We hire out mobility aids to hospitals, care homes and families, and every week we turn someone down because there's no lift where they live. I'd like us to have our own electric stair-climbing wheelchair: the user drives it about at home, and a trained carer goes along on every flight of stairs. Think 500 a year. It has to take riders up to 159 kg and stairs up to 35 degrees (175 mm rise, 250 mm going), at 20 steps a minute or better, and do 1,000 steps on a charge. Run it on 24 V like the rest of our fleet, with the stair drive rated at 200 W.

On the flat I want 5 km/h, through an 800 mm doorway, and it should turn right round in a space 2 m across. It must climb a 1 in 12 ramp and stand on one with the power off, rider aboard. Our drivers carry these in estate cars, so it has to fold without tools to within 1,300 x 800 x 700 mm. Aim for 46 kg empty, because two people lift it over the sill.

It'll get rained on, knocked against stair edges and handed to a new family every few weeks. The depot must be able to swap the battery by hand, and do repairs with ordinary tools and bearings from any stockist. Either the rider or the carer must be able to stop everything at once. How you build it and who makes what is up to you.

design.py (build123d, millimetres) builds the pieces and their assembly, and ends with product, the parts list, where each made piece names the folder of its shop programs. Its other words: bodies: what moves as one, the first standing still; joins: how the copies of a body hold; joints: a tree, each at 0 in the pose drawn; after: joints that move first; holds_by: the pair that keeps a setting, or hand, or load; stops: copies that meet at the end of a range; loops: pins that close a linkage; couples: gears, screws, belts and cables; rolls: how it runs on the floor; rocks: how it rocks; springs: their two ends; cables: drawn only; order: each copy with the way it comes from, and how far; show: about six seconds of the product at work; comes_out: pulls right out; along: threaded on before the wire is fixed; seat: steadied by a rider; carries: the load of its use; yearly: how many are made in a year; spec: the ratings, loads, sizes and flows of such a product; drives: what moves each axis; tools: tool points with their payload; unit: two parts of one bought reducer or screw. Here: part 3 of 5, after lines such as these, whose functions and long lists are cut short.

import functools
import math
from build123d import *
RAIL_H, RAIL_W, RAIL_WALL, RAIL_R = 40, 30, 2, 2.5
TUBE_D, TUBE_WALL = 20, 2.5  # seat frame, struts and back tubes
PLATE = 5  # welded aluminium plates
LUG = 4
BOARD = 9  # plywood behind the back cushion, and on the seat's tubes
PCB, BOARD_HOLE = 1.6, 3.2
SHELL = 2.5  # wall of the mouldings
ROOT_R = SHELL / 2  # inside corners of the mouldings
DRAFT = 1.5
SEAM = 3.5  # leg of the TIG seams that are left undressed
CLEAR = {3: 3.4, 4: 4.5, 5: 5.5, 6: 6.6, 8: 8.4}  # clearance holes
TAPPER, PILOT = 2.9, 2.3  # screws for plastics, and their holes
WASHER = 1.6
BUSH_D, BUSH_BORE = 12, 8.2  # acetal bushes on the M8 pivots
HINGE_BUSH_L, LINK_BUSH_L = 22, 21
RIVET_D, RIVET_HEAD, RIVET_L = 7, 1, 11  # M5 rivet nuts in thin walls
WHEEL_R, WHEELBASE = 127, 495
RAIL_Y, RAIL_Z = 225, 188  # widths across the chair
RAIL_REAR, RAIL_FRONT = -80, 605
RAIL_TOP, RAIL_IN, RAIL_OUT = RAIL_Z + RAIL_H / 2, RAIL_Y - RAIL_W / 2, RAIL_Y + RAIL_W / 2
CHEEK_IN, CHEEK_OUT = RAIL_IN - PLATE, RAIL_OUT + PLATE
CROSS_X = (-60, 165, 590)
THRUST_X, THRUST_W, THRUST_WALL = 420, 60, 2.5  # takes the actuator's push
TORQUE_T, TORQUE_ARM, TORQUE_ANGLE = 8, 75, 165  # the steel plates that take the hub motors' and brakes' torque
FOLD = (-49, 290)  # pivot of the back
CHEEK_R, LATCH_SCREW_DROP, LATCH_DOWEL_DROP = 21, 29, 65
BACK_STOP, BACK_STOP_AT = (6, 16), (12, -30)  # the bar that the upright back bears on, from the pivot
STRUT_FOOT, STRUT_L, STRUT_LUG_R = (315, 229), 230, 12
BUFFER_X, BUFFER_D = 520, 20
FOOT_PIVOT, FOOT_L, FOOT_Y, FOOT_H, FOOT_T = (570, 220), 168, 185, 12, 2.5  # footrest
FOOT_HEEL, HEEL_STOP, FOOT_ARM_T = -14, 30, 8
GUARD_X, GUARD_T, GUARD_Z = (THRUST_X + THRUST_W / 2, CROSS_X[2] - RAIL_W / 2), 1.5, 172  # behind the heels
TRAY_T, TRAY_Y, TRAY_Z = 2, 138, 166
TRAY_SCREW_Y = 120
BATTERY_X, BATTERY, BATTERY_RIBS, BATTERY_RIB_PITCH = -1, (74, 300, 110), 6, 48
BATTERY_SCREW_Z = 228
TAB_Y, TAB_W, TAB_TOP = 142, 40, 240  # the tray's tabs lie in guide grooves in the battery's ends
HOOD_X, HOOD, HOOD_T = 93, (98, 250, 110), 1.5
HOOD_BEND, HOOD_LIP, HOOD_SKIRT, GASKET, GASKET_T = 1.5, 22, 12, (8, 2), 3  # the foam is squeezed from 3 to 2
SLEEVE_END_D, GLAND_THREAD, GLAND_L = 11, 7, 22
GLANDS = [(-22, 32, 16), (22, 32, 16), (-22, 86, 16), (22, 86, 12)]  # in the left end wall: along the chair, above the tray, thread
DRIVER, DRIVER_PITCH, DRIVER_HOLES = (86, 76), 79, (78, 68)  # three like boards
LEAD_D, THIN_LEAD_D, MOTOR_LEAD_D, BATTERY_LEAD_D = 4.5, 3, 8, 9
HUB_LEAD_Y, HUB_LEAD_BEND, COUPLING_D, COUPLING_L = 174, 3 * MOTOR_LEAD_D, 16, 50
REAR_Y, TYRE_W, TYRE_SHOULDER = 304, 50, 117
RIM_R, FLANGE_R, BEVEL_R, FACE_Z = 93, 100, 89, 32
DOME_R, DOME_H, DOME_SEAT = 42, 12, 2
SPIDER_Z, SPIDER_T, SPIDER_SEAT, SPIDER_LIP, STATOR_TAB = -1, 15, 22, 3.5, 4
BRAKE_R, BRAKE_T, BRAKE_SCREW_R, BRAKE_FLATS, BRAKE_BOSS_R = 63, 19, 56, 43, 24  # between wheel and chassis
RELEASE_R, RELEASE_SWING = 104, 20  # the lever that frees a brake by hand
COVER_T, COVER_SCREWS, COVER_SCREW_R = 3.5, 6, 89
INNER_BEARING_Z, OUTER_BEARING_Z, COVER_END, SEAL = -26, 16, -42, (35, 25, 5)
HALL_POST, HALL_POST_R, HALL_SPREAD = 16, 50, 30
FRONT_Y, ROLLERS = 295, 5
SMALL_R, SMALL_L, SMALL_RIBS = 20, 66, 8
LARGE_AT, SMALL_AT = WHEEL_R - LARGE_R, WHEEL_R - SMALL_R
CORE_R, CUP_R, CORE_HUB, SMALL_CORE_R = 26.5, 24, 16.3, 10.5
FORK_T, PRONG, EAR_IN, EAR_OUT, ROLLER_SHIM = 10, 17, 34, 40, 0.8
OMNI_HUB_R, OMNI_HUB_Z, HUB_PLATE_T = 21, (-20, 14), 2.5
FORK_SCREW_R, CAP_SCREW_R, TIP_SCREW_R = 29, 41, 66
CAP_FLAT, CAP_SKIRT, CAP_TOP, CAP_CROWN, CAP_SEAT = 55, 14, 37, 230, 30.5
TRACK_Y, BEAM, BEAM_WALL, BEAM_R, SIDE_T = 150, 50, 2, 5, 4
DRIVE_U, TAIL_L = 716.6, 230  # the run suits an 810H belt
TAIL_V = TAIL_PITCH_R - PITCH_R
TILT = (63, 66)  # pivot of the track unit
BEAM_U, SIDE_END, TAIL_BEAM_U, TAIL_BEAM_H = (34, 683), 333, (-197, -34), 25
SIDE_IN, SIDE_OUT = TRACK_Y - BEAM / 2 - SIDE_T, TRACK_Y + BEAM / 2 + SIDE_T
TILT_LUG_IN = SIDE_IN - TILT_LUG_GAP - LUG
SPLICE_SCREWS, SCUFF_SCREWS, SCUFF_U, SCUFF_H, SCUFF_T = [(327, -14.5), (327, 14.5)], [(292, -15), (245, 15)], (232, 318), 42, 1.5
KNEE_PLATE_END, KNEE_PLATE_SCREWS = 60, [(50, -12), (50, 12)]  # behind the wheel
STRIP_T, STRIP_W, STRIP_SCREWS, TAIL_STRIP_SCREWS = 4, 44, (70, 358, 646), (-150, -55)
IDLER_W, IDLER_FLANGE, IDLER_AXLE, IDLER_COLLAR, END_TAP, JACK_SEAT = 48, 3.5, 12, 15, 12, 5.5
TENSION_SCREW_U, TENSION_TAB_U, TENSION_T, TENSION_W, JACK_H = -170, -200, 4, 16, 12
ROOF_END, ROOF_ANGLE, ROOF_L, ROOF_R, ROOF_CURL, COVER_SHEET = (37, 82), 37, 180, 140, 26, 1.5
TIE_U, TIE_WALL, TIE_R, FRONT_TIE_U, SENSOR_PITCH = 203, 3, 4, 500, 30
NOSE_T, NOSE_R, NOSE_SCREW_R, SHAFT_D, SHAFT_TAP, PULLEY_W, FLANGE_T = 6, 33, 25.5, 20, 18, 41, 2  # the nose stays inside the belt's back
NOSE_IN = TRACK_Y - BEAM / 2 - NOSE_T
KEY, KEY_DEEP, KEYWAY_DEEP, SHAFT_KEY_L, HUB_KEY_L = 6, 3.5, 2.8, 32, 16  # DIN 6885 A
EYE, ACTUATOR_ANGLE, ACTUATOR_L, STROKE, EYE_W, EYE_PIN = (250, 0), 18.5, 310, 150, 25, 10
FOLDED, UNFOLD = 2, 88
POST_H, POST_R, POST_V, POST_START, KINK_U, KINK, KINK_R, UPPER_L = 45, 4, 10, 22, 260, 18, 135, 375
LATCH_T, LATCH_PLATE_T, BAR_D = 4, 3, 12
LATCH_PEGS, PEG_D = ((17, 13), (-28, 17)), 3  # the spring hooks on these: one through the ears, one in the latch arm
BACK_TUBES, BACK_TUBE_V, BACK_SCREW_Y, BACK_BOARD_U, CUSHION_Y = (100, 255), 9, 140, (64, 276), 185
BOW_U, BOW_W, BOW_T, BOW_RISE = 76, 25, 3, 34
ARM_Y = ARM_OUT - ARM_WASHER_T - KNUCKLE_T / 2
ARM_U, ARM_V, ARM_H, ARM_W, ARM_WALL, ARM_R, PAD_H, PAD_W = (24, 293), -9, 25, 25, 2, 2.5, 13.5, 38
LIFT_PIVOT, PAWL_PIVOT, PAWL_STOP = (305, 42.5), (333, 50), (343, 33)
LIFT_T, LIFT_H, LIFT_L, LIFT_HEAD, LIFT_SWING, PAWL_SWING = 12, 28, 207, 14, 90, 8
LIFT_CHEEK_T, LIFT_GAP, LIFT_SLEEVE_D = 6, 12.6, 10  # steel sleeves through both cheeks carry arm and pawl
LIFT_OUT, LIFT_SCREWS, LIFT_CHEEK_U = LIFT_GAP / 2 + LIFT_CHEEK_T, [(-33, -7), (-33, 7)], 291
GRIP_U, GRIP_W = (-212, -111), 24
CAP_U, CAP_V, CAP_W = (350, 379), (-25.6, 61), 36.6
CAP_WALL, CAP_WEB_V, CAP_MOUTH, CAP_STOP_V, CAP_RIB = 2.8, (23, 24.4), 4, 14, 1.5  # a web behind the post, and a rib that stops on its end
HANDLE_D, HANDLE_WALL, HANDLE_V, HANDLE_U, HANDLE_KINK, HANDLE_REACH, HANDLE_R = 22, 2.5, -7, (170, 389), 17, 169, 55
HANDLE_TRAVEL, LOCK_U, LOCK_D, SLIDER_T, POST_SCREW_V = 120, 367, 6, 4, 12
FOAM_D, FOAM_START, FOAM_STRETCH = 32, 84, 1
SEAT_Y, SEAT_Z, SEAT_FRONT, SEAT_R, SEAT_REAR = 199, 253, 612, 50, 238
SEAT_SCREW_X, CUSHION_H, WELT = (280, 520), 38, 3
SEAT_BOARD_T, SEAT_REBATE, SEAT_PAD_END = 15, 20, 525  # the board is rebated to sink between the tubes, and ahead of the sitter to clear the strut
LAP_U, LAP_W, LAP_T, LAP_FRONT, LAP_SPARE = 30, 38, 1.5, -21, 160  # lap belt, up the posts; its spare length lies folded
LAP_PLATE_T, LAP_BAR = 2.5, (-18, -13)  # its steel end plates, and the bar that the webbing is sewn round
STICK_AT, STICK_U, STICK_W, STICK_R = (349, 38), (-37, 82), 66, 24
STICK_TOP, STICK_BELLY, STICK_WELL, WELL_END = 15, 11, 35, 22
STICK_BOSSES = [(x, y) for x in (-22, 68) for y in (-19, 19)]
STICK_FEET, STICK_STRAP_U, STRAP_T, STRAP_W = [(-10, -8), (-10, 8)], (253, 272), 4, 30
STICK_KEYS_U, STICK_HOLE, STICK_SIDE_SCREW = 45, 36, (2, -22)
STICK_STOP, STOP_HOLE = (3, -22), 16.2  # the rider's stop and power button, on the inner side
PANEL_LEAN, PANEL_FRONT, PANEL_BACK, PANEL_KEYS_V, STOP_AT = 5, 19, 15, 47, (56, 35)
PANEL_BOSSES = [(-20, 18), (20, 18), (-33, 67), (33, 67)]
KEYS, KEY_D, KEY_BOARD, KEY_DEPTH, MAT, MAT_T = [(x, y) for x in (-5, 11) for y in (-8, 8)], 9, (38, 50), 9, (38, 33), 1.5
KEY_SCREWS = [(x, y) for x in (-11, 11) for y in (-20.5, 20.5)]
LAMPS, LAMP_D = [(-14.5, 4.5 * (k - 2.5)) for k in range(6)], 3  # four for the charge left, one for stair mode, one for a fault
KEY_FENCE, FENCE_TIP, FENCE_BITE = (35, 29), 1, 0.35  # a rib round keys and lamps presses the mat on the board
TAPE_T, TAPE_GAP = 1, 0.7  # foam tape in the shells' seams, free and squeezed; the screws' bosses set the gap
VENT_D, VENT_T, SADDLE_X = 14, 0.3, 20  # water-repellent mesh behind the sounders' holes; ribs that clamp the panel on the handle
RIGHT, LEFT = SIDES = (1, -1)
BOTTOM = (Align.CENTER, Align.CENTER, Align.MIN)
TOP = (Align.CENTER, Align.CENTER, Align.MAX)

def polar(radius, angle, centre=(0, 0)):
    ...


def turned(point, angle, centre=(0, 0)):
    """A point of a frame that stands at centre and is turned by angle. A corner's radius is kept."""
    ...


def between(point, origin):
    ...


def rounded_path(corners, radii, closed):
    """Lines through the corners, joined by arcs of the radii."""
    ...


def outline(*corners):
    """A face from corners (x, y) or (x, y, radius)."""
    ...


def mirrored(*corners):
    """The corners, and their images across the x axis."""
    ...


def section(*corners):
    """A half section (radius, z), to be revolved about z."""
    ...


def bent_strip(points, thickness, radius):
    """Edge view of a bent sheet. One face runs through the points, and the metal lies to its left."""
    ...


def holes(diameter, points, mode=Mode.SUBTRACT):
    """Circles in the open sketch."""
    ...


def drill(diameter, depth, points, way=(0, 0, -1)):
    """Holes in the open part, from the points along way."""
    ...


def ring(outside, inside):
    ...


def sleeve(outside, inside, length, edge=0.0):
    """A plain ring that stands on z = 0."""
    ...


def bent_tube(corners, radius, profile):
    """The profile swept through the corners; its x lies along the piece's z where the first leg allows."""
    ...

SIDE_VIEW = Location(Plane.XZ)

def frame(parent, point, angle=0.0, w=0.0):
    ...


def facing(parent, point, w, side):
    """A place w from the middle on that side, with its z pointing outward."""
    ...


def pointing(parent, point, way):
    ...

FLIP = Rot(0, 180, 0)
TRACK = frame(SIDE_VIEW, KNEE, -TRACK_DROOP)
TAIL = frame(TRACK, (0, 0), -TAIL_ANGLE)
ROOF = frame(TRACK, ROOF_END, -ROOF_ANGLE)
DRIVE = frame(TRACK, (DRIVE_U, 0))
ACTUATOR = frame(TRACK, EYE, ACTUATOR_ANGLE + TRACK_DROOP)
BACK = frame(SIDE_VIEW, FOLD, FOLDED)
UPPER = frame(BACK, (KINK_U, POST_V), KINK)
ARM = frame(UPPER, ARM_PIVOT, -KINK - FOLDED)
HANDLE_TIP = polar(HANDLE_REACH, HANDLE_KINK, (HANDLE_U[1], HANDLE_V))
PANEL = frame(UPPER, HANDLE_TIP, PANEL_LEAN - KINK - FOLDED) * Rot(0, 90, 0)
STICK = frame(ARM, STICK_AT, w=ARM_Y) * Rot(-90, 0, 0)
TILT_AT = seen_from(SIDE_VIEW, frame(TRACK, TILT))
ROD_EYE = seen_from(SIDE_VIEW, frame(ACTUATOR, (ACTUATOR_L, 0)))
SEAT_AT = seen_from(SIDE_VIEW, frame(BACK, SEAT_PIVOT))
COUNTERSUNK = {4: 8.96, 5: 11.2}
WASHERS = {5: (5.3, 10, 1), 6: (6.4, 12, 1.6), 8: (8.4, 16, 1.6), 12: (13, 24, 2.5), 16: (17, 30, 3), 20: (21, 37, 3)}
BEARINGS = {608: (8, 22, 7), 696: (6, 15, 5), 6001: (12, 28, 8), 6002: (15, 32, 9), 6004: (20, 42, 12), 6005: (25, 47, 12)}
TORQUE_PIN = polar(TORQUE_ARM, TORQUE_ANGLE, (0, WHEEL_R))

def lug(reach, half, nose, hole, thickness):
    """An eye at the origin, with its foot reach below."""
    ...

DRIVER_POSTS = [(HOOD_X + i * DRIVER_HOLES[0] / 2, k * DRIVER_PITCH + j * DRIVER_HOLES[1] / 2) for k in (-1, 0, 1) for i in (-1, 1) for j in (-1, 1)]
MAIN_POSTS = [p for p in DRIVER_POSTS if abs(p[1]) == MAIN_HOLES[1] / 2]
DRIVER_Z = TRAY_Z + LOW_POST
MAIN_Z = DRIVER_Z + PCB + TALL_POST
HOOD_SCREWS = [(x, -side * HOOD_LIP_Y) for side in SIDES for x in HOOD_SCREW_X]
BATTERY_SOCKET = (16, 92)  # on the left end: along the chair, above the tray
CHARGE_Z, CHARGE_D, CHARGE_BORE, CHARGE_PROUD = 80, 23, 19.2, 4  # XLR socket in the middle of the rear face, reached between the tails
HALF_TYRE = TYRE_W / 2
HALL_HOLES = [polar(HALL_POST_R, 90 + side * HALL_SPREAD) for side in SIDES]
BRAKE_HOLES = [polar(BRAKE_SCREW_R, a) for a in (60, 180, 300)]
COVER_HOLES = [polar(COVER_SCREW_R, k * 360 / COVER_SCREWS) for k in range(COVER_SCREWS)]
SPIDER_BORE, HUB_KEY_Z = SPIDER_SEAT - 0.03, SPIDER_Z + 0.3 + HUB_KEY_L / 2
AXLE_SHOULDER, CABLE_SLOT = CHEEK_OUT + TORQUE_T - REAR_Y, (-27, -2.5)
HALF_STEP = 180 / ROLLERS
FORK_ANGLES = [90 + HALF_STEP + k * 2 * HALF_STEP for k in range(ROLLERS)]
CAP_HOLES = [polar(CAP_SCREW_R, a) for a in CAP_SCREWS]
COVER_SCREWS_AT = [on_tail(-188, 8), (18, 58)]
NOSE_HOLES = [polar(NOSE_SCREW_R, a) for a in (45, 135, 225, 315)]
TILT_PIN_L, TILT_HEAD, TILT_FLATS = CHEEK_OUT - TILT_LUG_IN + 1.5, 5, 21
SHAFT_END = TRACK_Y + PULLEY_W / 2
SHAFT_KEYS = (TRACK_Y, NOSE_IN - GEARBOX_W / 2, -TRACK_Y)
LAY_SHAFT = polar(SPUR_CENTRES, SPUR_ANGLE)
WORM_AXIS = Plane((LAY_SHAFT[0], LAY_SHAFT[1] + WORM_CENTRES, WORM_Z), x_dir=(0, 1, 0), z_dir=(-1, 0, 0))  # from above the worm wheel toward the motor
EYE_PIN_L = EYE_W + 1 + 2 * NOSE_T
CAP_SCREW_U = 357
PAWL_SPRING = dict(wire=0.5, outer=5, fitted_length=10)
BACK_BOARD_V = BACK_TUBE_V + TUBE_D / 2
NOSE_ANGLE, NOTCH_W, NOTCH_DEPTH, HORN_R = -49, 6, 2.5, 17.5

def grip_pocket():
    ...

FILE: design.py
def make_lifting_grip():
    start, end = GRIP_U
    waves = [(start + u, v, 7) for k in range(4) for u, v in ((22 + 18 * k, -15.5), (31 + 18 * k, -18.5))]
    with BuildPart() as grip:
        extrude(outline((start, 19, 8), (start, -20, 8), (start + 13, -20, 7), *waves[:-1], (end - 14, -20, 7), (end, -20, 3), (end, 20, 3)), GRIP_W / 2, both=True)
        with BuildSketch(Plane.YZ):
            RectangleRounded(40.2, GRIP_W - 0.2, 7)
        extrude(amount=start - 1, mode=Mode.INTERSECT)
        add(grip_pocket(), mode=Mode.SUBTRACT)
    return grip.part


SPRING_SEAT_D, POCKET_D, POCKET = 13, 5.3, 1.5  # the spring sits in a pocket at each end
PAWL_SPRING_U = PAWL_STOP[0] - SPRING_SEAT_D / 2 + POCKET - PAWL_SPRING["fitted_length"]


def make_pawl():
    """Drawn about its pivot. The red finger lifts the nose out of the arm's notch."""
    def nose(radius, across):
        return between(turned((radius, across), NOSE_ANGLE, LIFT_PIVOT), PAWL_PIVOT)

    tip, flank = LIFT_HEAD - NOTCH_DEPTH + 0.1, NOTCH_W / 2 - 0.2
    back, seat = PAWL_SPRING_U + POCKET - PAWL_PIVOT[0], PAWL_STOP[1] - PAWL_PIVOT[1]
    with BuildPart() as pawl:
        with BuildSketch():
            add(outline(nose(tip, flank), nose(tip, -flank), nose(19.5, -flank), nose(24, 4), (back, seat - 4), (back, seat + 3.5), (3, -4), (7, 6), (11, 24, 14), (4, 37, 2), (0, 34, 2), (5.5, 23, 10), (1, 5), (-5, -3), nose(HORN_R + 0.5, 9), nose(HORN_R + 0.5, flank)))
            Circle(9)
            holes(LIFT_SLEEVE_D + 0.1, [(0, 0)])
        extrude(amount=LIFT_T / 2, both=True)
        drill(POCKET_D, POCKET, [(back, seat, 0)], (-1, 0, 0))
    return pawl.part


def make_spring_seat():
    """Spaces the two cheeks at their third bolt."""
    with BuildPart() as seat:
        extrude(ring(SPRING_SEAT_D, 6.2), LIFT_GAP / 2, both=True)
        drill(POCKET_D, POCKET, [(-SPRING_SEAT_D / 2, 0, 0)], (1, 0, 0))
    return seat.part


def make_lift_sleeve():
    with BuildPart() as part:
        add(sleeve(LIFT_SLEEVE_D - 0.02, 6.1, 2 * LIFT_OUT))
        chamfer(part.edges().filter_by(GeomType.CIRCLE).group_by(SortBy.RADIUS)[-1], 0.3)
    return part.part


def cap_outline(inset):
    return outline(*[(v, w, 4.5 - inset * 0.5) for v, w in ((CAP_V[0] + inset, inset - CAP_W / 2), (CAP_V[1] - inset, inset - CAP_W / 2), (CAP_V[1] - inset, CAP_W / 2 - inset), (CAP_V[0] + inset, CAP_W / 2 - inset))])


def post_cap_room():
    """A pocket on each side of the web, and the mouth that joins them."""
    half, corner = CAP_W / 2 - CAP_WALL, 4.5 - CAP_WALL / 2
    with BuildPart(mode=Mode.PRIVATE) as room:
        for end, web in zip((CAP_V[0] + CAP_WALL, CAP_V[1] - CAP_WALL), CAP_WEB_V):
            extrude(outline(*mirrored((end, half, corner), (web, half, 1.6))), CAP_U[1] - CAP_U[0] - SHELL, taper=0.6)
        fillet(room.edges().group_by(Axis.Z)[-1], ROOT_R)
        extrude(cap_outline(CAP_WALL), CAP_MOUTH, taper=0.6)
    return room.part


def post_cap_shell():
    high = CAP_U[1] - CAP_U[0]
    roof = high - SHELL
    with BuildPart() as cap:
        extrude(cap_outline(0), high, taper=0.6)
        fillet(cap.edges().group_by(Axis.Z)[-1], 1.5)
        add(post_cap_room(), mode=Mode.SUBTRACT)
        with Locations((HANDLE_V, 0, roof)):
            Cone(12.6, 12.8, 16, align=TOP)
        fillet(cap.edges().filter_by(GeomType.CIRCLE).sort_by(SortBy.RADIUS)[-1], 1)
        with Locations((CAP_STOP_V, 0, UPPER_L - CAP_U[0])):
            Box(CAP_RIB, CAP_W - SHELL, SHELL, align=BOTTOM)
        with Locations((HANDLE_V, 0, high)):
            Cone(HANDLE_D / 2 + 0.15, HANDLE_D / 2 + 0.35, 19, align=TOP, mode=Mode.SUBTRACT)
    return cap.part


def make_post_cap():
    """Covers the post's end and guides the handle; z runs up the post."""
    with BuildPart() as cap:
        add(post_cap_shell())
        drill(LOCK_D + 0.3, CAP_W, [(HANDLE_V, -CAP_W / 2, LOCK_U - CAP_U[0])], (0, 1, 0))
        drill(CLEAR[4], 4, [(CAP_V[0], 0, CAP_SCREW_U - CAP_U[0])], (1, 0, 0))
    return cap.part


HANDLE_LEG = [(HANDLE_U[0], HANDLE_V), (HANDLE_U[1], HANDLE_V), HANDLE_TIP]
HANDLE_PATH = [(*p, RAIL_Y) for p in HANDLE_LEG] + [(*p, -RAIL_Y) for p in HANDLE_LEG[::-1]]
LOCK_HOLES_U = [LOCK_U - k * HANDLE_TRAVEL / 2 for k in range(3)]
PANEL_UP, PANEL_LEAD_W, PANEL_LEAD_HOLE = 90 + PANEL_LEAN - KINK - FOLDED, 10, 10
PANEL_NORMAL = (*polar(1, PANEL_UP - 90), 0)


def make_handle():
    with BuildPart() as handle:
        add(bent_tube(HANDLE_PATH, HANDLE_R, ring(HANDLE_D, HANDLE_D - 2 * HANDLE_WALL)))
        drill(LOCK_D + 0.3, 2 * RAIL_OUT, [(u, HANDLE_V, RAIL_OUT) for u in LOCK_HOLES_U])
        drill(PILOT, 4, [Vector(*HANDLE_TIP) - Vector(PANEL_NORMAL) * (HANDLE_D / 2 + 0.5)], PANEL_NORMAL)
        drill(PANEL_LEAD_HOLE, HANDLE_D / 2, [(*polar(HANDLE_D / 2 + 0.5, PANEL_UP, HANDLE_TIP), PANEL_LEAD_W)], polar(-1, PANEL_UP))
    return handle.part


def make_handle_foam():
    """Drawn about the handle's corner, with x along the leg."""
    with BuildPart() as foam:
        add(bent_tube([(FOAM_START - HANDLE_REACH, 0, 0), (0, 0, 0), (0, 0, 34 - RAIL_Y)], HANDLE_R, ring(FOAM_D, HANDLE_D - FOAM_STRETCH)))
    return foam.part


def make_handle_slider():
    bore = HANDLE_D / 2 - HANDLE_WALL
    with BuildPart() as slider:
        with BuildSketch():
            with Locations((-HANDLE_V, 0)):
                RectangleRounded(POST_H - 2 * RAIL_WALL - 0.6, RAIL_W - 2 * RAIL_WALL - 0.6, 3)
        extrude(amount=-SLIDER_T, taper=DRAFT)
        Cone(bore + 0.04, bore - 0.12, 16, align=BOTTOM)
        with Locations((0, 0, 16)):
            Cone(bore - SHELL, bore - SHELL - 0.4, 16 + SLIDER_T, align=TOP, mode=Mode.SUBTRACT)
    return slider.part


# ======== Seat
SEAT_LEG = [(SEAT_AT[0], SEAT_AT[1] + 13), (SEAT_AT[0], SEAT_Z), (SEAT_FRONT, SEAT_Z)]
SEAT_PATH = [(*p, SEAT_Y) for p in SEAT_LEG] + [(*p, -SEAT_Y) for p in SEAT_LEG[::-1]]
SEAT_TOP = SEAT_Z + TUBE_D / 2
STRUT_END, STRUT_TIE_U, STRUT_TIE = 12, 60, (16, 2)


def make_seat_frame():
    with BuildPart() as seat:
        add(bent_tube(SEAT_PATH, SEAT_R, ring(TUBE_D, TUBE_D - 2 * TUBE_WALL)))
        drill(BUSH_D, 2 * RAIL_IN, [(*SEAT_AT, RAIL_IN)])
        for side in SIDES:
            drill(5, 5, [(x, SEAT_TOP, side * SEAT_Y) for x in SEAT_SCREW_X], (0, -1, 0))
    return seat.part


SEAT_BRACKET_W, SEAT_BRACKET_LAP = 30, 5


def make_seat_bracket():
    return lug(SEAT_Z + SEAT_BRACKET_LAP - STRUT_FOOT[1], SEAT_BRACKET_W / 2, STRUT_LUG_R, CLEAR[8], PLATE)


def make_seat_seam():
    """The weld at an end of a seat bracket; the origin is on the tube's axis."""
    r = TUBE_D / 2
    with BuildPart() as seam:
        extrude(Plane.XZ * outline((0, r - 2), (SEAM + 1, r - 2), (SEAM + 1, r + SEAM, SEAM), (0, r + SEAM)), SEAT_BRACKET_LAP, both=True)
        Cylinder(r, 20, rotation=(0, 90, 0), mode=Mode.SUBTRACT)
    return seam.part


def make_strut():
    with BuildPart() as strut:
        extrude(Plane.YZ.offset(-STRUT_END) * ring(TUBE_D, TUBE_D - 2 * TUBE_WALL), STRUT_L + 2 * STRUT_END)
        drill(BUSH_D, TUBE_D, [(u, 0, TUBE_D / 2) for u in (0, STRUT_L)])
    return strut.part


def make_strut_tie():
    with BuildPart() as tie:
        extrude(ring(STRUT_TIE[0], STRUT_TIE[0] - 2 * STRUT_TIE[1]), RAIL_Y - TUBE_D / 2, both=True)
    return tie.part


def seat_outline(half):
    return outline(*mirrored((SEAT_REAR, half, 24), (SEAT_FRONT + half - SEAT_Y, half, 55)))


def make_seat_board():
    with BuildPart() as board:
        extrude(seat_outline(SEAT_Y + 9), -BOARD)
        extrude(outline(*mirrored(*[(x, SEAT_Y + 9 - SEAT_REBATE, 24) for x in (SEAT_REAR, SEAT_PAD_END)])), -SEAT_BOARD_T)
        with Locations(*[(x, side * SEAT_Y) for x in SEAT_SCREW_X for side in SIDES]):
            CounterSinkHole(CLEAR[5] / 2, COUNTERSUNK[5] / 2, counter_sink_angle=90)
    return board.part


def make_seat_cushion():
    """Skinned foam, dished toward the back, with a welt round its foot."""
    with BuildPart() as cushion:
        extrude(seat_outline(SEAT_Y + 9), CUSHION_H, taper=3)
        fillet(cushion.edges().group_by(Axis.Z)[-1], 18)
        extrude(offset(seat_outline(SEAT_Y + 9), WELT / 2, mode=Mode.PRIVATE), WELT, taper=3)
        extrude(Plane.XZ * outline((SEAT_REAR - 5, 10), (SEAT_REAR + 70, CUSHION_H - 3, 150), (SEAT_REAR + 150, CUSHION_H + 1), (SEAT_REAR + 150, 60), (SEAT_REAR - 5, 60)), RAIL_Y, both=True, mode=Mode.SUBTRACT)
    return cushion.part


LAP_PLATE_W = RAIL_IN - RIVET_HEAD - WASHERS[5][2] - LAP_PLATE_T / 2


def make_lap_belt():
    """Buckled across the foot of the back cushion, 1.1 m long. Each end is sewn round the bar of its plate."""
    end, outer, fold = LAP_PLATE_W + LAP_T / 2, LAP_FRONT - 4.2, 190
    half = [(end, LAP_BAR[0] - 0.5), (end, LAP_FRONT), (fold - LAP_SPARE, LAP_FRONT), (fold - LAP_SPARE, LAP_FRONT - 0.6), (fold, LAP_FRONT - 0.6), (fold, outer)]
    with BuildPart() as belt:
        extrude(Plane.ZY * bent_strip([(-w, v) for w, v in half] + half[::-1], LAP_T, 0.25), LAP_W / 2, both=True)
        with BuildSketch(Plane.ZY):
            with Locations(*[(side * LAP_PLATE_W, sum(LAP_BAR) / 2) for side in SIDES]):
                RectangleRounded(LAP_PLATE_T + 2 * LAP_T, LAP_BAR[1] - LAP_BAR[0] + 2 * LAP_T, LAP_T)
                Rectangle(LAP_PLATE_T, LAP_BAR[1] - LAP_BAR[0], mode=Mode.SUBTRACT)
        extrude(amount=LAP_W / 2, both=True)
        with BuildSketch(Plane.XZ.offset(-outer - 4.5)):
            RectangleRounded(LAP_W + 4, 54, 6)
        extrude(amount=8)
    return belt.part


def make_lap_plate():
    with BuildPart() as plate:
        with BuildSketch():
            add(outline((-LAP_W / 2 - 4, LAP_BAR[0], 3), (LAP_W / 2 + 4, LAP_BAR[0], 3), (LAP_W / 2 + 4, -5, 4), (6, 9, 8), (-6, 9, 8), (-LAP_W / 2 - 4, -5, 4)))
            with Locations((0, LAP_BAR[1] + LAP_T)):
                Rectangle(LAP_W + 1, 2 * LAP_T, mode=Mode.SUBTRACT)
            holes(CLEAR[5], [(0, 0)])
        extrude(amount=LAP_PLATE_T / 2, both=True)
    return plate.part


# ======== Joystick and carer's panel
def dish(face, height, edge, inset=0.0):
    """A drafted body from the seam at z = 0 to its rounded floor; inset gives the room in it."""
    with BuildPart(mode=Mode.PRIVATE) as body:
        extrude(face, abs(height) - inset, taper=DRAFT)
        fillet(body.edges().group_by(Axis.Z)[-1], edge - inset)
    return body.part if height > 0 else body.part.mirror(Plane.XY)


def pilot_bosses(points, low, high):
    """Bosses for tapping screws that hang from a shell's roof, in the open part."""
    with Locations(*[(*p, low) for p in points]):
        Cone(2.8, 2.8 + (high - low) / 60, high - low + 0.5, align=BOTTOM)
        Cone(PILOT / 2 + 0.04, PILOT / 2 - 0.05, min(high - low + 1, 8), align=BOTTOM, mode=Mode.SUBTRACT)


def screw_wells(points, depth):
    """Wells that bring a screw's head up to the seam, in the open part."""
    with Locations(*points):
        add(revolve(section((0, 0), (4.6, 0), (4.6 + depth / 80, 1 - depth), (0, 1 - depth)), Axis.Z, mode=Mode.PRIVATE))
        add(revolve(section((0, 0), (1.7, 0), (1.7, -SHELL), (3, -SHELL), (3 + (depth + 20) / 80, -depth - 20), (0, -depth - 20)), Axis.Z, mode=Mode.PRIVATE), mode=Mode.SUBTRACT)


def key_openings(place, height):
    """Holes for keys and lamps, the rib that seals round them, and the bosses that the board seats on, in the open part."""
    def laid(points):
        return [turned(p, place[2], place[:2]) for p in points]

    tip = Plane(Location((*place[:2], height - KEY_DEPTH - FENCE_BITE), (0, 0, place[2])))
    for grow, taper, mode in ((FENCE_TIP, -DRAFT, Mode.ADD), (0, DRAFT, Mode.SUBTRACT)):
        half = [(side * (KEY_FENCE[0] / 2 + grow), KEY_FENCE[1] / 2 + grow, 4 + grow) for side in SIDES]
        extrude(tip * outline(*mirrored(*half)), KEY_DEPTH + FENCE_BITE - SHELL, taper=taper, mode=mode)
    pilot_bosses(laid(KEY_SCREWS), height - KEY_DEPTH - MAT_T, height - SHELL)
    drill(KEY_D + 1, SHELL, [(*p, height) for p in laid(KEYS)])
    drill(LAMP_D + 0.4, SHELL, [(*p, height) for p in laid(LAMPS)])


def tape_room():
    """Takes the rim of the open part back from the seam."""
    Box(200, 200, TAPE_GAP, align=BOTTOM, mode=Mode.SUBTRACT)


def stick_outline(inset, end=STICK_U[1]):
    return outline(*mirrored((STICK_U[0] + inset, STICK_W / 2 - inset, STICK_R - inset), (end - inset, STICK_W / 2 - inset, STICK_R - 6 - inset)))


STICK_KEYS, PANEL_KEYS = (STICK_KEYS_U, 0, 0), (0, PANEL_KEYS_V, 90)
STICK_LEAD_Z, STICK_LEAD_D = -19, 9
STICK_SOUNDER, SOUNDER_AT = (56, 9.5), (0, 64)
KEY_ROOM, KEY_WEB, KEY_SKIRT = 2.3, 0.6, 12.4  # each key hangs in a thin web, 0.3 over its switch


def stick_top_body(inset):
    return dish(stick_outline(inset), STICK_TOP, 4, inset)


def make_joystick_top():
    with BuildPart() as top:
        add(stick_top_body(0))
        add(stick_top_body(SHELL), mode=Mode.SUBTRACT)
        tape_room()
        pilot_bosses(STICK_BOSSES, 0, STICK_TOP - SHELL)
        key_openings(STICK_KEYS, STICK_TOP)
        drill(STICK_HOLE, SHELL, [(0, 0, STICK_TOP)])
    return top.part


def stick_base_body(inset):
    with BuildPart(mode=Mode.PRIVATE) as body:
        add(dish(stick_outline(inset), -STICK_WELL, 4, inset))
        step = outline((WELL_END - 5 - inset, -STICK_WELL - 1), (WELL_END + 2 - inset, inset - STICK_BELLY, 8 + inset), (100, inset - STICK_BELLY), (100, -STICK_WELL - 1))
        extrude(Plane.XZ * step, STICK_W, both=True, mode=Mode.SUBTRACT)
        if inset:  # the room's corners round the step
            fillet(body.edges(Select.NEW), ROOT_R)
    return body.part


def joystick_base_shell():
    floor = SHELL - STICK_WELL
    with BuildPart() as base:
        add(stick_base_body(0))
        add(stick_base_body(SHELL), mode=Mode.SUBTRACT)
        screw_wells(STICK_BOSSES[:2], STICK_WELL)
        screw_wells(STICK_BOSSES[2:], STICK_BELLY)
        drill(5, SHELL, [(*STICK_SOUNDER, -STICK_BELLY)], (0, 0, 1))  # under the sounder
        with Locations(*[(*p, floor) for p in STICK_FEET]):
            Cone(3.1, 2.9, 7, align=BOTTOM)
        with Locations(*[(*p, -STICK_WELL) for p in STICK_FEET]):
            Cone(PILOT / 2 + 0.04, PILOT / 2 - 0.05, SHELL + 7, align=BOTTOM, mode=Mode.SUBTRACT)
    return base.part


def make_joystick_base():
    with BuildPart() as base:
        add(joystick_base_shell())
        drill(STICK_LEAD_D, 6, [(STICK_U[0] - 1, 0, STICK_LEAD_Z)], (1, 0, 0))
        drill(CLEAR[6], 6, [(STICK_SIDE_SCREW[0], -STICK_W / 2 - 1, STICK_SIDE_SCREW[1])], (0, 1, 0))
        drill(STOP_HOLE, 6, [(STICK_STOP[0], STICK_W / 2 + 1, STICK_STOP[1])], (0, -1, 0))
    return base.part


def make_joystick_gasket():
    with BuildPart() as gasket:
        with BuildSketch():
            add(stick_outline(0))
            add(stick_outline(SHELL), mode=Mode.SUBTRACT)
        extrude(amount=TAPE_T)
    return gasket.part


def make_sounder_vent():
    with BuildPart() as vent:
        Cylinder(VENT_D / 2, VENT_T, align=BOTTOM)
    return vent.part


def make_stick_unit():
    """Hall gimbal with its bezel and gaiter; it goes through the shell's roof."""
    r = STICK_HOLE / 2
    with BuildPart() as unit:
        revolve(section((0, -26), (r - 3, -26), (r, -20), (r, -SHELL - 2), (r + 0.4, -SHELL - 0.1), (r, -SHELL), (r, 0), (26.5, 0), (26.5, 9, 2), (17, 9), (16, 12), (23, 15), (12, 19), (20, 23), (11, 26), (13, 29), (7, 29), (3.2, 4), (0, 4)), Axis.Z)
    return unit.part


def make_stick_knob():
    with BuildPart() as knob:
        revolve(section((0, 4.2), (2.5, 4.2), (2.5, 35), (20, 31), (22, 33, 1), (8, 43, 6), (9.5, 72, 6), (0, 73)), Axis.Z)
    return knob.part


def make_lead_relief():
    with BuildPart() as relief:
        revolve(section((LEAD_D / 2, -4), (STICK_LEAD_D / 2, -4), (STICK_LEAD_D / 2, 3), *[(r - k * 0.2, 3 + 3 * k + z) for k in range(4) for r, z in ((3.3, 0), (3.3, 1), (4.3, 1), (4.3, 3))], (LEAD_D / 2, 15)), Axis.Z)
    return relief.part


CLAMP_EYE = (11.5, -SHELL - 3.3)  # the lead's place, from the clamp's screw


def make_lead_clamp():
    with BuildPart() as clamp:
        with BuildSketch(Plane.YZ):
            add(outline((-6, -SHELL), (-6, -SHELL - 1), (CLAMP_EYE[0], -SHELL - 1), (CLAMP_EYE[0], -SHELL)))
            holes(LEAD_D + 2, [CLAMP_EYE], Mode.ADD)
            holes(LEAD_D + 0.1, [CLAMP_EYE])
        extrude(amount=5, both=True)
        drill(CLEAR[6], 1, [(0, 0, -SHELL)])
    return clamp.part


def make_joystick_bracket():
    low, high = ARM_V - ARM_H / 2 - STRAP_T, STICK_AT[1] - STICK_WELL - STRAP_T
    with BuildPart() as bracket:
        extrude(bent_strip([(STICK_STRAP_U[0] - 8, low), (ARM_U[1] + 9, low), (ARM_U[1] + 13, high), (STICK_AT[0] + 4, high)], STRAP_T, STRAP_T), STRAP_W / 2, both=True)
        drill(CLEAR[4], STRAP_T, [(u, low, 0) for u in STICK_STRAP_U], (0, 1, 0))
        drill(CLEAR[3], STRAP_T, [(STICK_AT[0] + x, high, y) for x, y in STICK_FEET], (0, 1, 0))
    return bracket.part


def key_room():
    return revolve(section((0, 0), (KEY_SKIRT / 2, 0), (KEY_SKIRT / 2, MAT_T - KEY_WEB), (3.5, MAT_T - KEY_WEB), (3.5, KEY_ROOM), (0, KEY_ROOM)), Axis.Z, mode=Mode.PRIVATE)


def lamp_room():
    return revolve(section((0, 0), (1.25, 0), (1.2, 1), (0, 1)), Axis.Z, mode=Mode.PRIVATE)


def make_keypad():
    """An unbroken mat of smoke-grey translucent silicone. Each key stands over a switch on the key board, and each light guide over a lamp."""
    with BuildPart() as pad:
        with BuildSketch():
            RectangleRounded(*MAT, 2)
        extrude(amount=MAT_T)
        with Locations(*[(*p, MAT_T) for p in KEYS]):
            Cone(KEY_D / 2 + 0.4, KEY_D / 2, KEY_DEPTH + 1.5, align=BOTTOM)
        fillet(pad.edges().group_by(Axis.Z)[-1], 1)
        with Locations(*[(*p, MAT_T) for p in LAMPS]):
            Cone(LAMP_D / 2 + 0.15, LAMP_D / 2, KEY_DEPTH, align=BOTTOM)
        for points, room in ((KEYS, key_room()), (LAMPS, lamp_room())):
            with Locations(*points):
                add(room, mode=Mode.SUBTRACT)
    return pad.part


def panel_outline(inset):
    half = [(30 - inset, -16 + inset, 8 - inset), (30 - inset, 20 + inset, 6 + inset), (75 - inset, 20 + inset, 13 - inset), (75 - inset, 50 - inset, 13 - inset), (45 - inset, 50 - inset, 4 + inset), (45 - inset, 79 - inset, 12 - inset)]
    return outline(*half, *[(-x, y, r) for x, y, r in half[::-1]])


def panel_body(height, inset):
    return dish(panel_outline(inset), height, 3.5, inset)


def panel_room(height):
    """The hollow of a shell, with room in its walls for the handle and the tape round it."""
    with BuildPart(mode=Mode.PRIVATE) as room:
        add(panel_body(height, SHELL))
        Cylinder(HANDLE_D / 2 + TAPE_GAP, 70, rotation=(0, 90, 0))
    return room.part


def saddles(height):
    """The two ribs of a shell that clamp the handle, in the open part."""
    with BuildPart(mode=Mode.PRIVATE) as ribs:
        with BuildSketch(Plane.XY if height > 0 else Plane.XY.rotated((0, 180, 0))):
            with Locations(*[(side * SADDLE_X, 0.7) for side in SIDES]):
                Rectangle(1.3, 30)
        extrude(amount=abs(height) - SHELL + 0.3, taper=-0.6)
        Cylinder(HANDLE_D / 2, 70, rotation=(0, 90, 0), mode=Mode.SUBTRACT)
    add(ribs.part)


def make_panel_front():
    with BuildPart() as front:
        add(panel_body(PANEL_FRONT, 0))
        add(panel_room(PANEL_FRONT), mode=Mode.SUBTRACT)
        saddles(PANEL_FRONT)
        tape_room()
        pilot_bosses(PANEL_BOSSES, 0, PANEL_FRONT - SHELL)
        key_openings(PANEL_KEYS, PANEL_FRONT)
        drill(STOP_HOLE, SHELL, [(*STOP_AT, PANEL_FRONT)])
    return front.part


def make_panel_back():
    with BuildPart() as back:
        add(panel_body(-PANEL_BACK, 0))
        add(panel_room(-PANEL_BACK), mode=Mode.SUBTRACT)
        saddles(-PANEL_BACK)
        screw_wells(PANEL_BOSSES, PANEL_BACK)
        with Locations((0, 0, SHELL - PANEL_BACK)):  # pad for the screw that keys it to the handle
            Cone(4.2, 4, PANEL_BACK - SHELL - HANDLE_D / 2, align=BOTTOM)
        drill(CLEAR[3], 5, [(0, 0, -PANEL_BACK)], (0, 0, 1))
        drill(9, SHELL, [(*SOUNDER_AT, -PANEL_BACK)], (0, 0, 1))
    return back.part


def make_panel_gasket():
    """Laid along the seam, and once round the handle in each wall."""
    with BuildPart() as gasket:
        with BuildSketch():
            add(panel_outline(0))
            add(panel_outline(SHELL), mode=Mode.SUBTRACT)
        extrude(amount=TAPE_T)
        with Locations(*[(side * (30 - SHELL / 2), 0, 0) for side in SIDES]):
            Cylinder(HANDLE_D / 2 + TAPE_T, SHELL, rotation=(0, 90, 0))
        Cylinder(HANDLE_D / 2, 70, rotation=(0, 90, 0), mode=Mode.SUBTRACT)
    return gasket.part


def make_stop_button():
    with BuildPart() as button:
        revolve(section((0, -24), (8, -24), (8, -SHELL - 2), (8.5, -SHELL - 0.1), (8, -SHELL), (8, 0), (9.5, 0), (9.5, 1.5), (7, 1.5), (7, 3, 1), (0, 3)), Axis.Z)
    return button.part


TIE_AT, TIE_V = BOW_U - BOW_W / 2 - 3, 3

def make_cable_tie():
    """Round the right post and the joystick's lead; x runs across the post's depth."""
    def loop(grow):
        x, y, r = POST_H / 2 + grow, RAIL_W / 2 + grow, POST_R + grow
        return outline((-x, -y, r), (x, -y, r), (x, y - 0.5, r), (TIE_V, y + LEAD_D + 0.3, 2 + grow), (-x, y - 0.3, r))

    with BuildPart() as tie:
        with BuildSketch():
            add(loop(1.2))
            with Locations((POST_H / 2 + 3, 8)):
                Rectangle(5, 6)
            add(loop(0), mode=Mode.SUBTRACT)
            RectangleRounded(POST_H, RAIL_W, POST_R, mode=Mode.SUBTRACT)
        extrude(amount=2, both=True)
    return tie.part


(AFT, LOW), (FORE, HIGH) = [(HOOD_X + x, TRAY_Z + z) for x, z, _ in GLANDS[::3]]
SLEEVE_Y, SLEEVE_R, SLEEVE_PITCH, SLEEVE_START = -168, 17, 4, 6 - GLAND_L - HOOD[1] / 2
JOYSTICK_SLEEVE = [(FORE, SLEEVE_START, LOW), (FORE, SLEEVE_Y, LOW), (53, SLEEVE_Y, 268)]
ACTUATOR_SLEEVE = [(FORE, SLEEVE_START, HIGH), (FORE, -163, HIGH), (130, SLEEVE_Y - 8, 285), (203, SLEEVE_Y, 246)]
SLEEVE_CLIP, SLEEVE_CLIP_H = TRACK * Pos(FRONT_TIE_U, RAIL_H / 2, 4) * Rot(-90, 0, -32), 16  # on the front tie
CLIMBING_SLEEVE, CLIMBING_SLEEVE_R = [(225, 84, 124), *[tuple((SLEEVE_CLIP * Pos(x, 0, SLEEVE_CLIP_H)).position) for x in (-24, 36)]], 80  # it sags behind the actuator on its way to the climbing motor


def ribbed_sleeve(corners, radius=SLEEVE_R):
    """Corrugated conduit; at the controller's box its plain end is pushed into a gland."""
    path = rounded_path([Vector(*c) for c in corners], [0, *[radius] * (len(corners) - 2), 0], False)
    ribs = [Plane(path @ (s / path.length), z_dir=path % (s / path.length)) for s in range(9, int(path.length) - 1, SLEEVE_PITCH)]
    with BuildPart() as conduit:
        for wall, mode in ((0, Mode.ADD), (0.7, Mode.SUBTRACT)):
            add(bent_tube(corners, radius, Face(Wire.make_circle(SLEEVE_END_D / 2 - wall))), mode=mode)
            with Locations(*ribs):
                Cylinder(7 - wall, 2.2 - 2 * wall, mode=mode)
    return conduit.part


def make_joystick_sleeve():
    return ribbed_sleeve(JOYSTICK_SLEEVE)


def make_actuator_sleeve():
    return ribbed_sleeve(ACTUATOR_SLEEVE)


def make_climbing_sleeve():
    return ribbed_sleeve(CLIMBING_SLEEVE, CLIMBING_SLEEVE_R)


def make_sleeve_clip():
    with BuildPart() as clip:
        with BuildSketch(Plane.YZ):
            add(outline((-9, 0), (9, 0), (9, SLEEVE_CLIP_H + 4, 1), (-9, SLEEVE_CLIP_H + 4, 1)))
            holes(14.05, [(0, SLEEVE_CLIP_H)])
        extrude(amount=6, both=True)
    return clip.part


# ======== Where each copy lies. The right side's copies come first.
OVER = Rot(180, 0, 0)
ALONG_U = Rot(0, 90, 0)
ALONG_V = Rot(-90, 0, 0)
UP_THE_POST = Location(Plane((0, 0, 0), x_dir=(0, 1, 0), z_dir=(1, 0, 0)))
ORIGIN = (0, 0)


def pair(parent, point, *widths, angle=0.0):
    return [frame(parent, point, angle, side * w) for side in SIDES for w in widths]


def outward(parent, points, w):
    return [facing(parent, point, w, side) for side in SIDES for point in points]


def inward(parent, points, w):
    return within(outward(parent, points, w), FLIP)


def opposite(parent, point, w, angle=0.0):
    """Right and left, the left one turned over about u."""
    return [frame(parent, point, angle, w), frame(parent, point, angle, -w) * OVER]


def both_faces(parents, points, w):
    """On both faces of each of the frames, pointing away from its middle."""
    return [place for parent in parents for point in points for place in opposite(parent, point, w)]


def within(parents, *places):
    return [parent * place for parent in parents for place in places]


def at_z(z, points=(ORIGIN,), turn=Location()):
    return [Pos(*point, z) * turn for point in points]


def bearing(name, places):
    return {f"{name} inner ring": places, f"{name} outer ring": places}


REAR = outward(SIDE_VIEW, [(0, WHEEL_R)], REAR_Y)
BRAKES = opposite(SIDE_VIEW, (0, WHEEL_R), CHEEK_OUT + TORQUE_T, TORQUE_ANGLE - 180)
FRONT = outward(SIDE_VIEW, [(WHEELBASE, WHEEL_R)], FRONT_Y)
FORKS = within(FRONT, *[Rot(0, 0, a) for a in FORK_ANGLES])
SMALL = within(FORKS, Pos(SMALL_AT, 0, 0) * ALONG_V)
LARGE = within(FORKS, Rot(0, 0, -HALF_STEP) * Pos(LARGE_AT, 0, 0) * ALONG_V)
BELTS, TAILS = pair(TRACK, ORIGIN, TRACK_Y), pair(TAIL, ORIGIN, TRACK_Y)
KNEES, TIPS = BELTS, within(TAILS, Pos(-TAIL_L, TAIL_V, 0))
NOSES = opposite(DRIVE, ORIGIN, NOSE_IN)
WORM = NOSES[0] * Location(WORM_AXIS)
EYES = [frame(ACTUATOR, (u, 0), w=EYE_PIN_L / 2) for u in (0, ACTUATOR_L)]
SENSOR = frame(TRACK, (FRONT_TIE_U - RAIL_W / 2, 0)) * Rot(0, -90, 0)
STRIPS = within(BELTS, Pos(0, -BEAM / 2, 0) * ALONG_V * OVER, Pos(0, BEAM / 2, 0) * ALONG_V)
TAIL_STRIPS = within(TAILS, Pos(0, -BEAM / 2, 0) * ALONG_V * OVER)
BRACKETS = both_faces(TAILS, [(TENSION_SCREW_U, TAIL_V)], BEAM / 2 + SIDE_T)
HINGES, POSTS, UPPERS, ARMS = pair(SIDE_VIEW, FOLD, RAIL_Y), pair(BACK, ORIGIN, RAIL_Y), pair(UPPER, ORIGIN, RAIL_Y), pair(ARM, ORIGIN, ARM_Y)
BACK_BOARD = frame(UPPER, (0, BACK_BOARD_V)) * ALONG_V
BACK_SCREWS = within([BACK_BOARD], *at_z(BOARD, [(u, side * BACK_SCREW_Y) for u in BACK_TUBES for side in SIDES]))
KEY_STACKS = [shell * Location((*keys[:2], height - KEY_DEPTH - MAT_T), (0, 0, keys[2])) for shell, keys, height in ((STICK, STICK_KEYS, STICK_TOP), (PANEL, PANEL_KEYS, PANEL_FRONT))]
SIDE_SCREW = STICK * Pos(STICK_SIDE_SCREW[0], -STICK_W / 2, 0) * Rot(DRAFT, 0, 0) * Pos(0, 0, STICK_SIDE_SCREW[1]) * Rot(90, 0, 0)
STICK_BUTTON = STICK * Pos(STICK_STOP[0], STICK_W / 2, 0) * Rot(-DRAFT, 0, 0) * Pos(0, 0, STICK_STOP[1]) * Rot(-90, 0, 0)
SEAT_BOARD = Pos(0, 0, SEAT_TOP + BOARD)
STRUT_LUG_W = (LINK_BUSH_L + LUG) / 2 + 0.2
STRUT_BOLT_W, LIFT_BOLTS = RAIL_Y + LINK_BUSH_L / 2 + 0.2, [LIFT_PIVOT, PAWL_PIVOT, PAWL_STOP]
SEAT_NUT_W, LATCH_SPRING_W = SEAT_Y - LINK_BUSH_L / 2 - 0.2, RAIL_Y + 2.3
TRAY_NUTS = at_z(RAIL_TOP, [(x, side * TRAY_SCREW_Y) for x in CROSS_X[:2] for side in SIDES])
WALLS = [Location((HOOD_X, 0, TRAY_Z), (0, 0, angle)) for angle in (180, 0)]
HOOD_AT = Pos(HOOD_X, 0, TRAY_Z + HOOD[2])
POWER_GLANDS = outward(SIDE_VIEW, [(AFT, LOW)], HOOD[1] / 2) + [facing(SIDE_VIEW, point, HOOD[1] / 2, LEFT) for point in ((FORE, LOW), (AFT, HIGH))]
CONDUIT_GLANDS = [facing(SIDE_VIEW, (FORE, z), HOOD[1] / 2, RIGHT) for z in (LOW, HIGH)]
SIGNAL_GLANDS = [facing(SIDE_VIEW, (x, HIGH), HOOD[1] / 2, side) for x, side in zip((AFT, FORE), SIDES)]
NUT_SEATS = {  # flush rivet nuts, by the piece that they are set in
    "Track beam": within(STRIPS, *at_z(0, [(u, 0) for u in STRIP_SCREWS])),
    "Tail beam": within(TAIL_STRIPS, *at_z(0, [(u, 0) for u in TAIL_STRIP_SCREWS])),
    "Front tie": within([SENSOR], *at_z(0, [(side * SENSOR_PITCH / 2, 0) for side in SIDES])),
    "Arm tube": within(ARMS[:1], *[Pos(u, ARM_V - ARM_H / 2, 0) * ALONG_V * FLIP for u in STICK_STRAP_U]),
}
COUPLED_RUNS = [*[((AFT, -side * HUB_LEAD_Y, LOW), (0, -side * HUB_LEAD_Y, WHEEL_R)) for side in SIDES], ((FORE - 10, HUB_LEAD_Y, 149), (10, 116, 151))]  # of the three motors' leads
LATCH_WAY = Vector(*between(*LATCH_PEGS[::-1])).normalized()

PLACES = {
    # chassis
    "Side rail": within(pair(SIDE_VIEW, ((RAIL_REAR + RAIL_FRONT) / 2, RAIL_Z), RAIL_Y), ALONG_U),
    **{name: [frame(SIDE_VIEW, (x, RAIL_Z))] for name, x in zip(("Rear member", "Middle member", "Front member", "Thrust member"), (*CROSS_X, THRUST_X))},
    "Rail plug": within(pair(SIDE_VIEW, (0, RAIL_Z), RAIL_Y), Pos(RAIL_FRONT, 0, 0) * ALONG_U, Pos(RAIL_REAR, 0, 0) * ALONG_U * FLIP),
    "Hinge cheek": pair(SIDE_VIEW, ORIGIN, RAIL_OUT + PLATE / 2, RAIL_IN - PLATE / 2),
    "Tilt lug": pair(SIDE_VIEW, TILT_AT, TILT_LUG_IN + LUG / 2),
    "Front axle plate": pair(SIDE_VIEW, (WHEELBASE, WHEEL_R), RAIL_OUT + PLATE / 2, RAIL_IN - PLATE / 2),
    "Axle boss": outward(SIDE_VIEW, [TILT_AT, (WHEELBASE, WHEEL_R)], RAIL_IN),
    "Rear boss": outward(SIDE_VIEW, [(0, WHEEL_R)], RAIL_IN),
    "Strut lug": pair(SIDE_VIEW, STRUT_FOOT, RAIL_Y + STRUT_LUG_W, RAIL_Y - STRUT_LUG_W),
    "Rod lug": pair(SIDE_VIEW, ROD_EYE, (EYE_PIN_L - NOSE_T) / 2),
    "Foot guard": [Pos(sum(GUARD_X) / 2, 0, GUARD_Z)],
    "Footrest lug": pair(SIDE_VIEW, FOOT_PIVOT, FOOT_Y + WASHER + LUG / 2),
    "Footrest": [frame(SIDE_VIEW, FOOT_PIVOT)],
    "Footrest arm": pair(SIDE_VIEW, FOOT_PIVOT, FOOT_Y - FOOT_ARM_T / 2),
    "Footrest washer": outward(SIDE_VIEW, [FOOT_PIVOT], FOOT_Y),
    "Footrest bolt": outward(SIDE_VIEW, [FOOT_PIVOT], FOOT_Y + WASHER + LUG),
    "Footrest nut": inward(SIDE_VIEW, [FOOT_PIVOT], FOOT_Y - FOOT_ARM_T),
    "Latch plate": within(HINGES, *at_z((RAIL_W - LATCH_PLATE_T) / 2), *at_z((LATCH_PLATE_T - RAIL_W) / 2)),
    "Back stop": within(HINGES, Pos(*BACK_STOP_AT)),
    "Latch plate dowel": within(HINGES, Pos(0, -LATCH_DOWEL_DROP, -RAIL_W / 2 - PLATE)),
    "Latch plate washer": both_faces(HINGES, [(0, -LATCH_SCREW_DROP)], RAIL_W / 2 + PLATE),
    "Latch plate screw": both_faces(HINGES, [(0, -LATCH_SCREW_DROP)], RAIL_W / 2 + PLATE + WASHER),
    "Buffer": at_z(RAIL_TOP, [(BUFFER_X, -side * RAIL_Y) for side in SIDES]),
    # battery and controller
    "Tray": [Location()],
    "Rivet nut": TRAY_NUTS + inward(UPPER, [(LAP_U, 0)], RAIL_IN),
    "Tray screw": within(TRAY_NUTS, *at_z(RIVET_HEAD + TRAY_T)),
    "Battery": [Pos(BATTERY_X, 0, TRAY_Z)],
    "Battery plug": [Pos(BATTERY_X + BATTERY_SOCKET[0], BATTERY[1] / 2, TRAY_Z + BATTERY_SOCKET[1]) * ALONG_V],
    "Charging cap": [Pos(BATTERY_X - BATTERY[0] / 2 - CHARGE_PROUD, 0, TRAY_Z + CHARGE_Z) * ALONG_U * FLIP],
    "Battery thumb screw": outward(SIDE_VIEW, [(BATTERY_X, BATTERY_SCREW_Z)], TAB_Y + TRAY_T),
    "Flush nut": [place for places in NUT_SEATS.values() for place in places],
    "Lead coupling": [pointing(Location(), (Vector(a) + Vector(b)) / 2, Vector(b) - Vector(a)) for a, b in COUPLED_RUNS],
    "Controller wall": WALLS,
    "Controller side": [Pos(HOOD_X + side * (HOOD[0] - HOOD_T) / 2, 0, TRAY_Z) * Location(Plane.YZ) for side in SIDES],
    "Controller hood": [HOOD_AT],
    "Hood gasket": [HOOD_AT],
    "Hood nut": within([HOOD_AT], *at_z(0, HOOD_SCREWS)),
    "Hood screw": within([HOOD_AT], *at_z(GASKET[1] + HOOD_T, HOOD_SCREWS)),
    "Power gland": POWER_GLANDS,
    "Conduit gland": CONDUIT_GLANDS,
    "Signal gland": SIGNAL_GLANDS,
    "Large gland nut": within(POWER_GLANDS + CONDUIT_GLANDS, *at_z(-HOOD_T, turn=FLIP)),
    "Small gland nut": within(SIGNAL_GLANDS, *at_z(-HOOD_T, turn=FLIP)),
    "Low standoff": at_z(TRAY_Z - TRAY_T, DRIVER_POSTS),
    "Driver board": [Location((HOOD_X, k * DRIVER_PITCH, DRIVER_Z), (0, 0, angle)) for k, angle in ((-1, 0), (0, 180), (1, 180))],
    "Tall standoff": at_z(DRIVER_Z + PCB, MAIN_POSTS),
    "Driver screw": at_z(DRIVER_Z + PCB, [p for p in DRIVER_POSTS if p not in MAIN_POSTS]),
    "Main board": [Pos(HOOD_X, 0, MAIN_Z)],
    "Main board screw": at_z(MAIN_Z + PCB, MAIN_POSTS),
    **dict.fromkeys(("Joystick sleeve", "Actuator sleeve", "Climbing sleeve"), [Location()]),
    "Sleeve clip": [SLEEVE_CLIP],
    # rear wheels
    **dict.fromkeys(("Tyre", "Hub shell", "Hub cover", "Hub axle", "Stator core", "Stator winding", "Magnet ring"), REAR),
    "Axle potting": [place * Rot(0, 0, math.degrees(math.atan2(LOW - WHEEL_R, side * AFT))) for place, side in zip(REAR, SIDES)],
    "Stator spider": within(REAR, *at_z(SPIDER_Z)),
    "Spider key": within(REAR, Pos(0, SPIDER_SEAT / 2 - KEY_DEEP, HUB_KEY_Z)),
    "Hub brake": BRAKES,
    "Hub brake disc": within(REAR, *at_z(AXLE_SHOULDER)),
    "Brake lever": [brake * Rot(0, 0, side * RELEASE_SWING / 2) for brake, side in zip(BRAKES, SIDES)],
    "Brake screw": within(BRAKES, *at_z(BRAKE_T - 4, BRAKE_HOLES)),
    "Torque plate": pair(SIDE_VIEW, (0, WHEEL_R), CHEEK_OUT + TORQUE_T / 2),
    "Torque pin": inward(SIDE_VIEW, [TORQUE_PIN], CHEEK_OUT + TORQUE_T),
    "Hall standoff": within(REAR, *at_z(SPIDER_Z, HALL_HOLES, FLIP)),
    "Hall board": within(REAR, *at_z(SPIDER_Z - HALL_POST - PCB)),
    "Hall board screw": within(REAR, *at_z(SPIDER_Z - HALL_POST - PCB, HALL_HOLES, FLIP)),
    **bearing("Cover bearing", within(REAR, *at_z(INNER_BEARING_Z))),
    **bearing("Shell bearing", within(REAR, *at_z(OUTER_BEARING_Z))),
    "Hub seal": within(REAR, *at_z(COVER_END + 0.5)),
    "Hub cover screw": within(REAR, *at_z(-HALF_TYRE - COVER_T, COVER_HOLES, FLIP)),
    "Wheel dome": within(REAR, *at_z(FACE_Z - DOME_SEAT)),
    "Hub washer": inward(SIDE_VIEW, [(0, WHEEL_R)], CHEEK_IN),
    "Hub nut": inward(SIDE_VIEW, [(0, WHEEL_R)], CHEEK_IN - WASHERS[20][2]),
    "Axle washer": inward(SIDE_VIEW, [(WHEELBASE, WHEEL_R)], CHEEK_IN),
    "Axle nut": inward(SIDE_VIEW, [(WHEELBASE, WHEEL_R)], CHEEK_IN - WASHERS[16][2]),
    # omni wheels
    **dict.fromkeys(("Omni hub", "Stub axle", "Omni cap"), FRONT),
    **bearing("Omni bearing", within(FRONT, *at_z(OMNI_HUB_Z[1] - BEARINGS[6002][2]), *at_z(OMNI_HUB_Z[0]))),
    "Omni nut": within(FRONT, *at_z(OMNI_HUB_Z[1] + 0.2)),
    "Hub plate": within(FRONT, *at_z(FORK_T / 2)),
    "Roller fork": FORKS,
    "Fork screw": within(FORKS, Pos(FORK_SCREW_R, 0, FORK_T / 2 + HUB_PLATE_T)),
    "Fork tip screw": within(FORKS, Pos(TIP_SCREW_R, 0, FORK_T / 2 + HUB_PLATE_T)),
    "Omni cap screw": within(FRONT, *at_z(CAP_SEAT, CAP_HOLES)),
    **dict.fromkeys(("Large tread", "Large core", "Roller axle"), LARGE),
    **bearing("Large roller bearing", within(LARGE, *at_z(CORE_HUB - BEARINGS[608][2]), *at_z(-CORE_HUB))),
    **dict.fromkeys(("Small tread", "Small core", "Roller spacer"), SMALL),
    "Roller pin": within(SMALL, *at_z(-EAR_OUT)),
    "Roller shim": within(SMALL, *at_z(SMALL_L / 2), *at_z(-SMALL_L / 2 - ROLLER_SHIM)),
    **bearing("Small roller bearing", within(SMALL, *at_z(SMALL_L / 2 - BEARINGS[696][2]), *at_z(-SMALL_L / 2))),
    # track unit
    **dict.fromkeys(("Track beam", "Track belt"), BELTS),
    "Tail beam": within(TAILS, Pos(0, (TAIL_BEAM_H - BEAM) / 2, 0)),
    "Track plate": pair(TRACK, ORIGIN, SIDE_OUT - SIDE_T / 2, SIDE_IN + SIDE_T / 2),
    **dict.fromkeys(("Scuff plate", "Knee plate"), pair(TRACK, ORIGIN, SIDE_OUT + SCUFF_T / 2)),
    "Scuff screw": outward(TRACK, SCUFF_SCREWS + KNEE_PLATE_SCREWS, SIDE_OUT + SCUFF_T),
    "Splice screw": outward(TRACK, SPLICE_SCREWS, SIDE_OUT),
    "Nose plate": within(NOSES, *at_z(NOSE_T)),
    "Nose screw": within(NOSES, *at_z(NOSE_T, NOSE_HOLES)),
    "Actuator tie": [frame(TRACK, (TIE_U, 0))],
    "Front tie": [frame(TRACK, (FRONT_TIE_U, 0))],
    "Eye lug": pair(TRACK, EYE, (EYE_PIN_L - NOSE_T) / 2, angle=-90),
    "Slide strip": STRIPS,
    "Tail strip": TAIL_STRIPS,
    "Strip screw": within(NUT_SEATS["Track beam"] + NUT_SEATS["Tail beam"], *at_z(STRIP_T)),
    **dict.fromkeys(("Knee idler", "Knee axle"), KNEES),
    **dict.fromkeys(("Tail idler", "Tail axle"), TIPS),
    **bearing("Idler bearing", within(KNEES + TIPS, *at_z(IDLER_W / 2 - BEARINGS[6001][2]), *at_z(-IDLER_W / 2))),
    "Knee screw": both_faces(KNEES, [ORIGIN], BEAM / 2 + SIDE_T),
    "Tension bracket": BRACKETS,
    "Tension bracket screw": within(BRACKETS, *at_z(TENSION_T)),
    "Jack screw": within(BRACKETS, Pos(3 + 35 - TAIL_L - TENSION_SCREW_U, 0, JACK_H) * ALONG_U),
    "Jack nut": within(BRACKETS, Pos(TENSION_TAB_U - TENSION_SCREW_U, 0, JACK_H) * ALONG_U * FLIP),
    "Hold-down roller": outward(TRACK, [TILT], TRACK_Y - IDLER_W / 2),
    "Tilt bush": [place for side in SIDES for place in (facing(TRACK, TILT, SIDE_OUT, side), facing(TRACK, TILT, SIDE_IN, side) * FLIP)],
    "Tilt spacer": outward(TRACK, [TILT], SIDE_OUT + 2.5),
    "Tilt pin": outward(TRACK, [TILT], CHEEK_OUT),
    "Tilt washer": inward(TRACK, [TILT], CHEEK_OUT - TILT_PIN_L),
    "Tilt nut": inward(TRACK, [TILT], CHEEK_OUT - TILT_PIN_L - WASHERS[12][2]),
    "Tail roof": pair(ROOF, ORIGIN, TRACK_Y),
    "Tail cheek": pair(ROOF, ORIGIN, SIDE_OUT + COVER_SHEET / 2, SIDE_IN - COVER_SHEET / 2),
    "Tail cover screw": both_faces(BELTS, COVER_SCREWS_AT, BEAM / 2 + SIDE_T + COVER_SHEET),
    **dict.fromkeys(("Gearbox case", "Output gear"), NOSES[:1]),
    "Worm wheel": [NOSES[0] * Pos(*LAY_SHAFT)],
    **dict.fromkeys(("Climbing motor stator", "Climbing motor rotor", "Climbing motor brake"), [WORM]),
    "Bearing housing": NOSES[1:],
    **bearing("Shaft bearing", within(NOSES[1:], *at_z(-BEARINGS[6004][2]))),
    "Drive shaft": [DRIVE],
    "Shaft key": within([DRIVE], *[Pos(0, SHAFT_D / 2 - KEY_DEEP, z) for z in SHAFT_KEYS]),
    "Shaft spacer": NOSES,
    "Pulley flange": outward(DRIVE, [ORIGIN], SHAFT_END - PULLEY_W - FLANGE_T),
    "Drive pulley": outward(DRIVE, [ORIGIN], SHAFT_END - PULLEY_W),
